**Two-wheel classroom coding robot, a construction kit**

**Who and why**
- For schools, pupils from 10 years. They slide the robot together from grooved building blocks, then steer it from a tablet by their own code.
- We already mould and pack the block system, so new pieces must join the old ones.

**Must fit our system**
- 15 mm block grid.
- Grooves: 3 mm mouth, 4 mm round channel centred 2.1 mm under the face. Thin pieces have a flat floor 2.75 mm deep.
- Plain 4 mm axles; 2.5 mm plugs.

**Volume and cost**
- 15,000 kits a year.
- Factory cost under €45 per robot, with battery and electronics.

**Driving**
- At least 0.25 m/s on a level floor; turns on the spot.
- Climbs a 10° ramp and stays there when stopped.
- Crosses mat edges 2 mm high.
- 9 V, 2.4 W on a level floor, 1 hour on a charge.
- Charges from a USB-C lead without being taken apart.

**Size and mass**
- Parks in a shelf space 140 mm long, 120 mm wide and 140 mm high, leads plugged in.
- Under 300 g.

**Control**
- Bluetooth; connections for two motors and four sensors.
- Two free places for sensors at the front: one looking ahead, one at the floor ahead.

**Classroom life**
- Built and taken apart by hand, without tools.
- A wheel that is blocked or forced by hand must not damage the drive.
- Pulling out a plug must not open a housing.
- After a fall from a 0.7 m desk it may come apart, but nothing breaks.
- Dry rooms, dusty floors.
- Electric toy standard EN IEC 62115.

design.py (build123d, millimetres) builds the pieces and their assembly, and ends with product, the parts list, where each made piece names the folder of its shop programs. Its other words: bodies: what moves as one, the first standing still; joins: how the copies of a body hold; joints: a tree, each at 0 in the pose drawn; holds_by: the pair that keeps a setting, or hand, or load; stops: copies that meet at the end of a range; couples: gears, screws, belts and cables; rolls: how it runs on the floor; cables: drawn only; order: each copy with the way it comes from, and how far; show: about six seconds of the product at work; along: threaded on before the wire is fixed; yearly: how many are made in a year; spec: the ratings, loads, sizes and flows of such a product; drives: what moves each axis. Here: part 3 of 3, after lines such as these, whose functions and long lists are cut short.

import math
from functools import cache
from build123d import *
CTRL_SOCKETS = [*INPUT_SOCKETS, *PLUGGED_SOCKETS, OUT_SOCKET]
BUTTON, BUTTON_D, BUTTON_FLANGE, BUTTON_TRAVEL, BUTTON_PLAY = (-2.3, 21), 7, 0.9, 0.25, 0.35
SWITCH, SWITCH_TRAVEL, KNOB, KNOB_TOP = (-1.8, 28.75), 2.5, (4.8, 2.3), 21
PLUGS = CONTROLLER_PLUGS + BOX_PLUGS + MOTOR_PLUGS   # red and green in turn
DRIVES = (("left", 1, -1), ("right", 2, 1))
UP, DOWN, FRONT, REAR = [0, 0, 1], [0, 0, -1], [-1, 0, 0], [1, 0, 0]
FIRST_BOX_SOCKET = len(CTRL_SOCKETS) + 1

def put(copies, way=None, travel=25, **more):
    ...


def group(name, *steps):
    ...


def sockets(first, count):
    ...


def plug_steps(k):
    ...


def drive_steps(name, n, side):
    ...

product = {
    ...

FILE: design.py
    # The leads are crimped before their plugs are closed, the tails soldered and the switch board staked before case and box are,
    # the gears greased before they meet the worm, and each hub is tightened once its wheel is on; none of these is a step here
    "order": [
        *[step for drive in DRIVES for step in drive_steps(*drive)],
        group("centre block", put("Block 15-1"), put("Tenon insert-1", REAR, 10)),
        group("front", put("@centre block"), put("Wedge block-1", FRONT, 20), put("Nose block-1", [0, -1, 0], 20), put(["Corner block-1", "Corner block-2"], REAR, 20),
              put("Cross block-1", FRONT, 20), put("Cross block-2", FRONT, 20), put(["Riser block-1", "Riser block-2"], FRONT, 20)),
        group("caster", put("Pivot block-1"), put("Pivot pin-1", UP), put("Caster fork-1", DOWN, 10), put("Support wheel-1", DOWN, 15),
              group("caster axle", put("Snap axle-1"), put("Spacer bush-1", [0, 1, 0], 20)), put("@caster axle", [0, -1, 0], 16)),
        group("board", put("Controller board-1"), put(sockets(1, len(CTRL_SOCKETS)), FRONT, 5), put(["Push switch-1", "Push switch stem-1"], FRONT, 5), put("Button-1", FRONT, 5)),
        group("controller", put("Controller base-1"), put("@board", FRONT, 12), put("Controller lid-1", FRONT, 12), put("Cable clip-1", REAR, 14), put("Cable clip-2", REAR, 14)),
        group("switch board", put("Switch board-1"), put(sockets(FIRST_BOX_SOCKET, 2), UP, 5), put(["Slide switch-1", "Switch knob-1"], UP, 5)),
        group("battery box", put("Battery tray-1"), put(["Battery contact-1", "Battery contact-2"], UP, 16), put("@switch board", UP, 12),
              put(["Battery-1", "Battery USB socket-1"], UP, 16), put("Battery lid-1", UP, 14)),
        put("@front"), put("@left drive", DOWN, 25), put("@right drive", DOWN, 25), put("@caster", DOWN, 20), put("Half block-3", FRONT, 14),
        put("@battery box", REAR, 56), put("@controller", FRONT, 20), put("@left wheel", [0, -1, 0], 18), put("@right wheel", [0, 1, 0], 18),
        *[step for k in range(len(PLUGS)) for step in plug_steps(k)],
    ],
    "show": [
        {"move": {"switch": SWITCH_TRAVEL}, "seconds": 0.5},
        {"move": {"button": BUTTON_TRAVEL}, "seconds": 0.25},
        {"move": {"button": 0}, "seconds": 0.25},
        {"move": {"roll": 600}, "seconds": 2.2},
        {"move": {"roll": 560, "swivel": 180}, "seconds": 0.6},
        {"move": {"roll": 0}, "seconds": 2.2},
    ],
    "spec": {"grams": 230, "volts": 9, "watts": 2.4, "run_hours": 1, "use": "toy"},
}
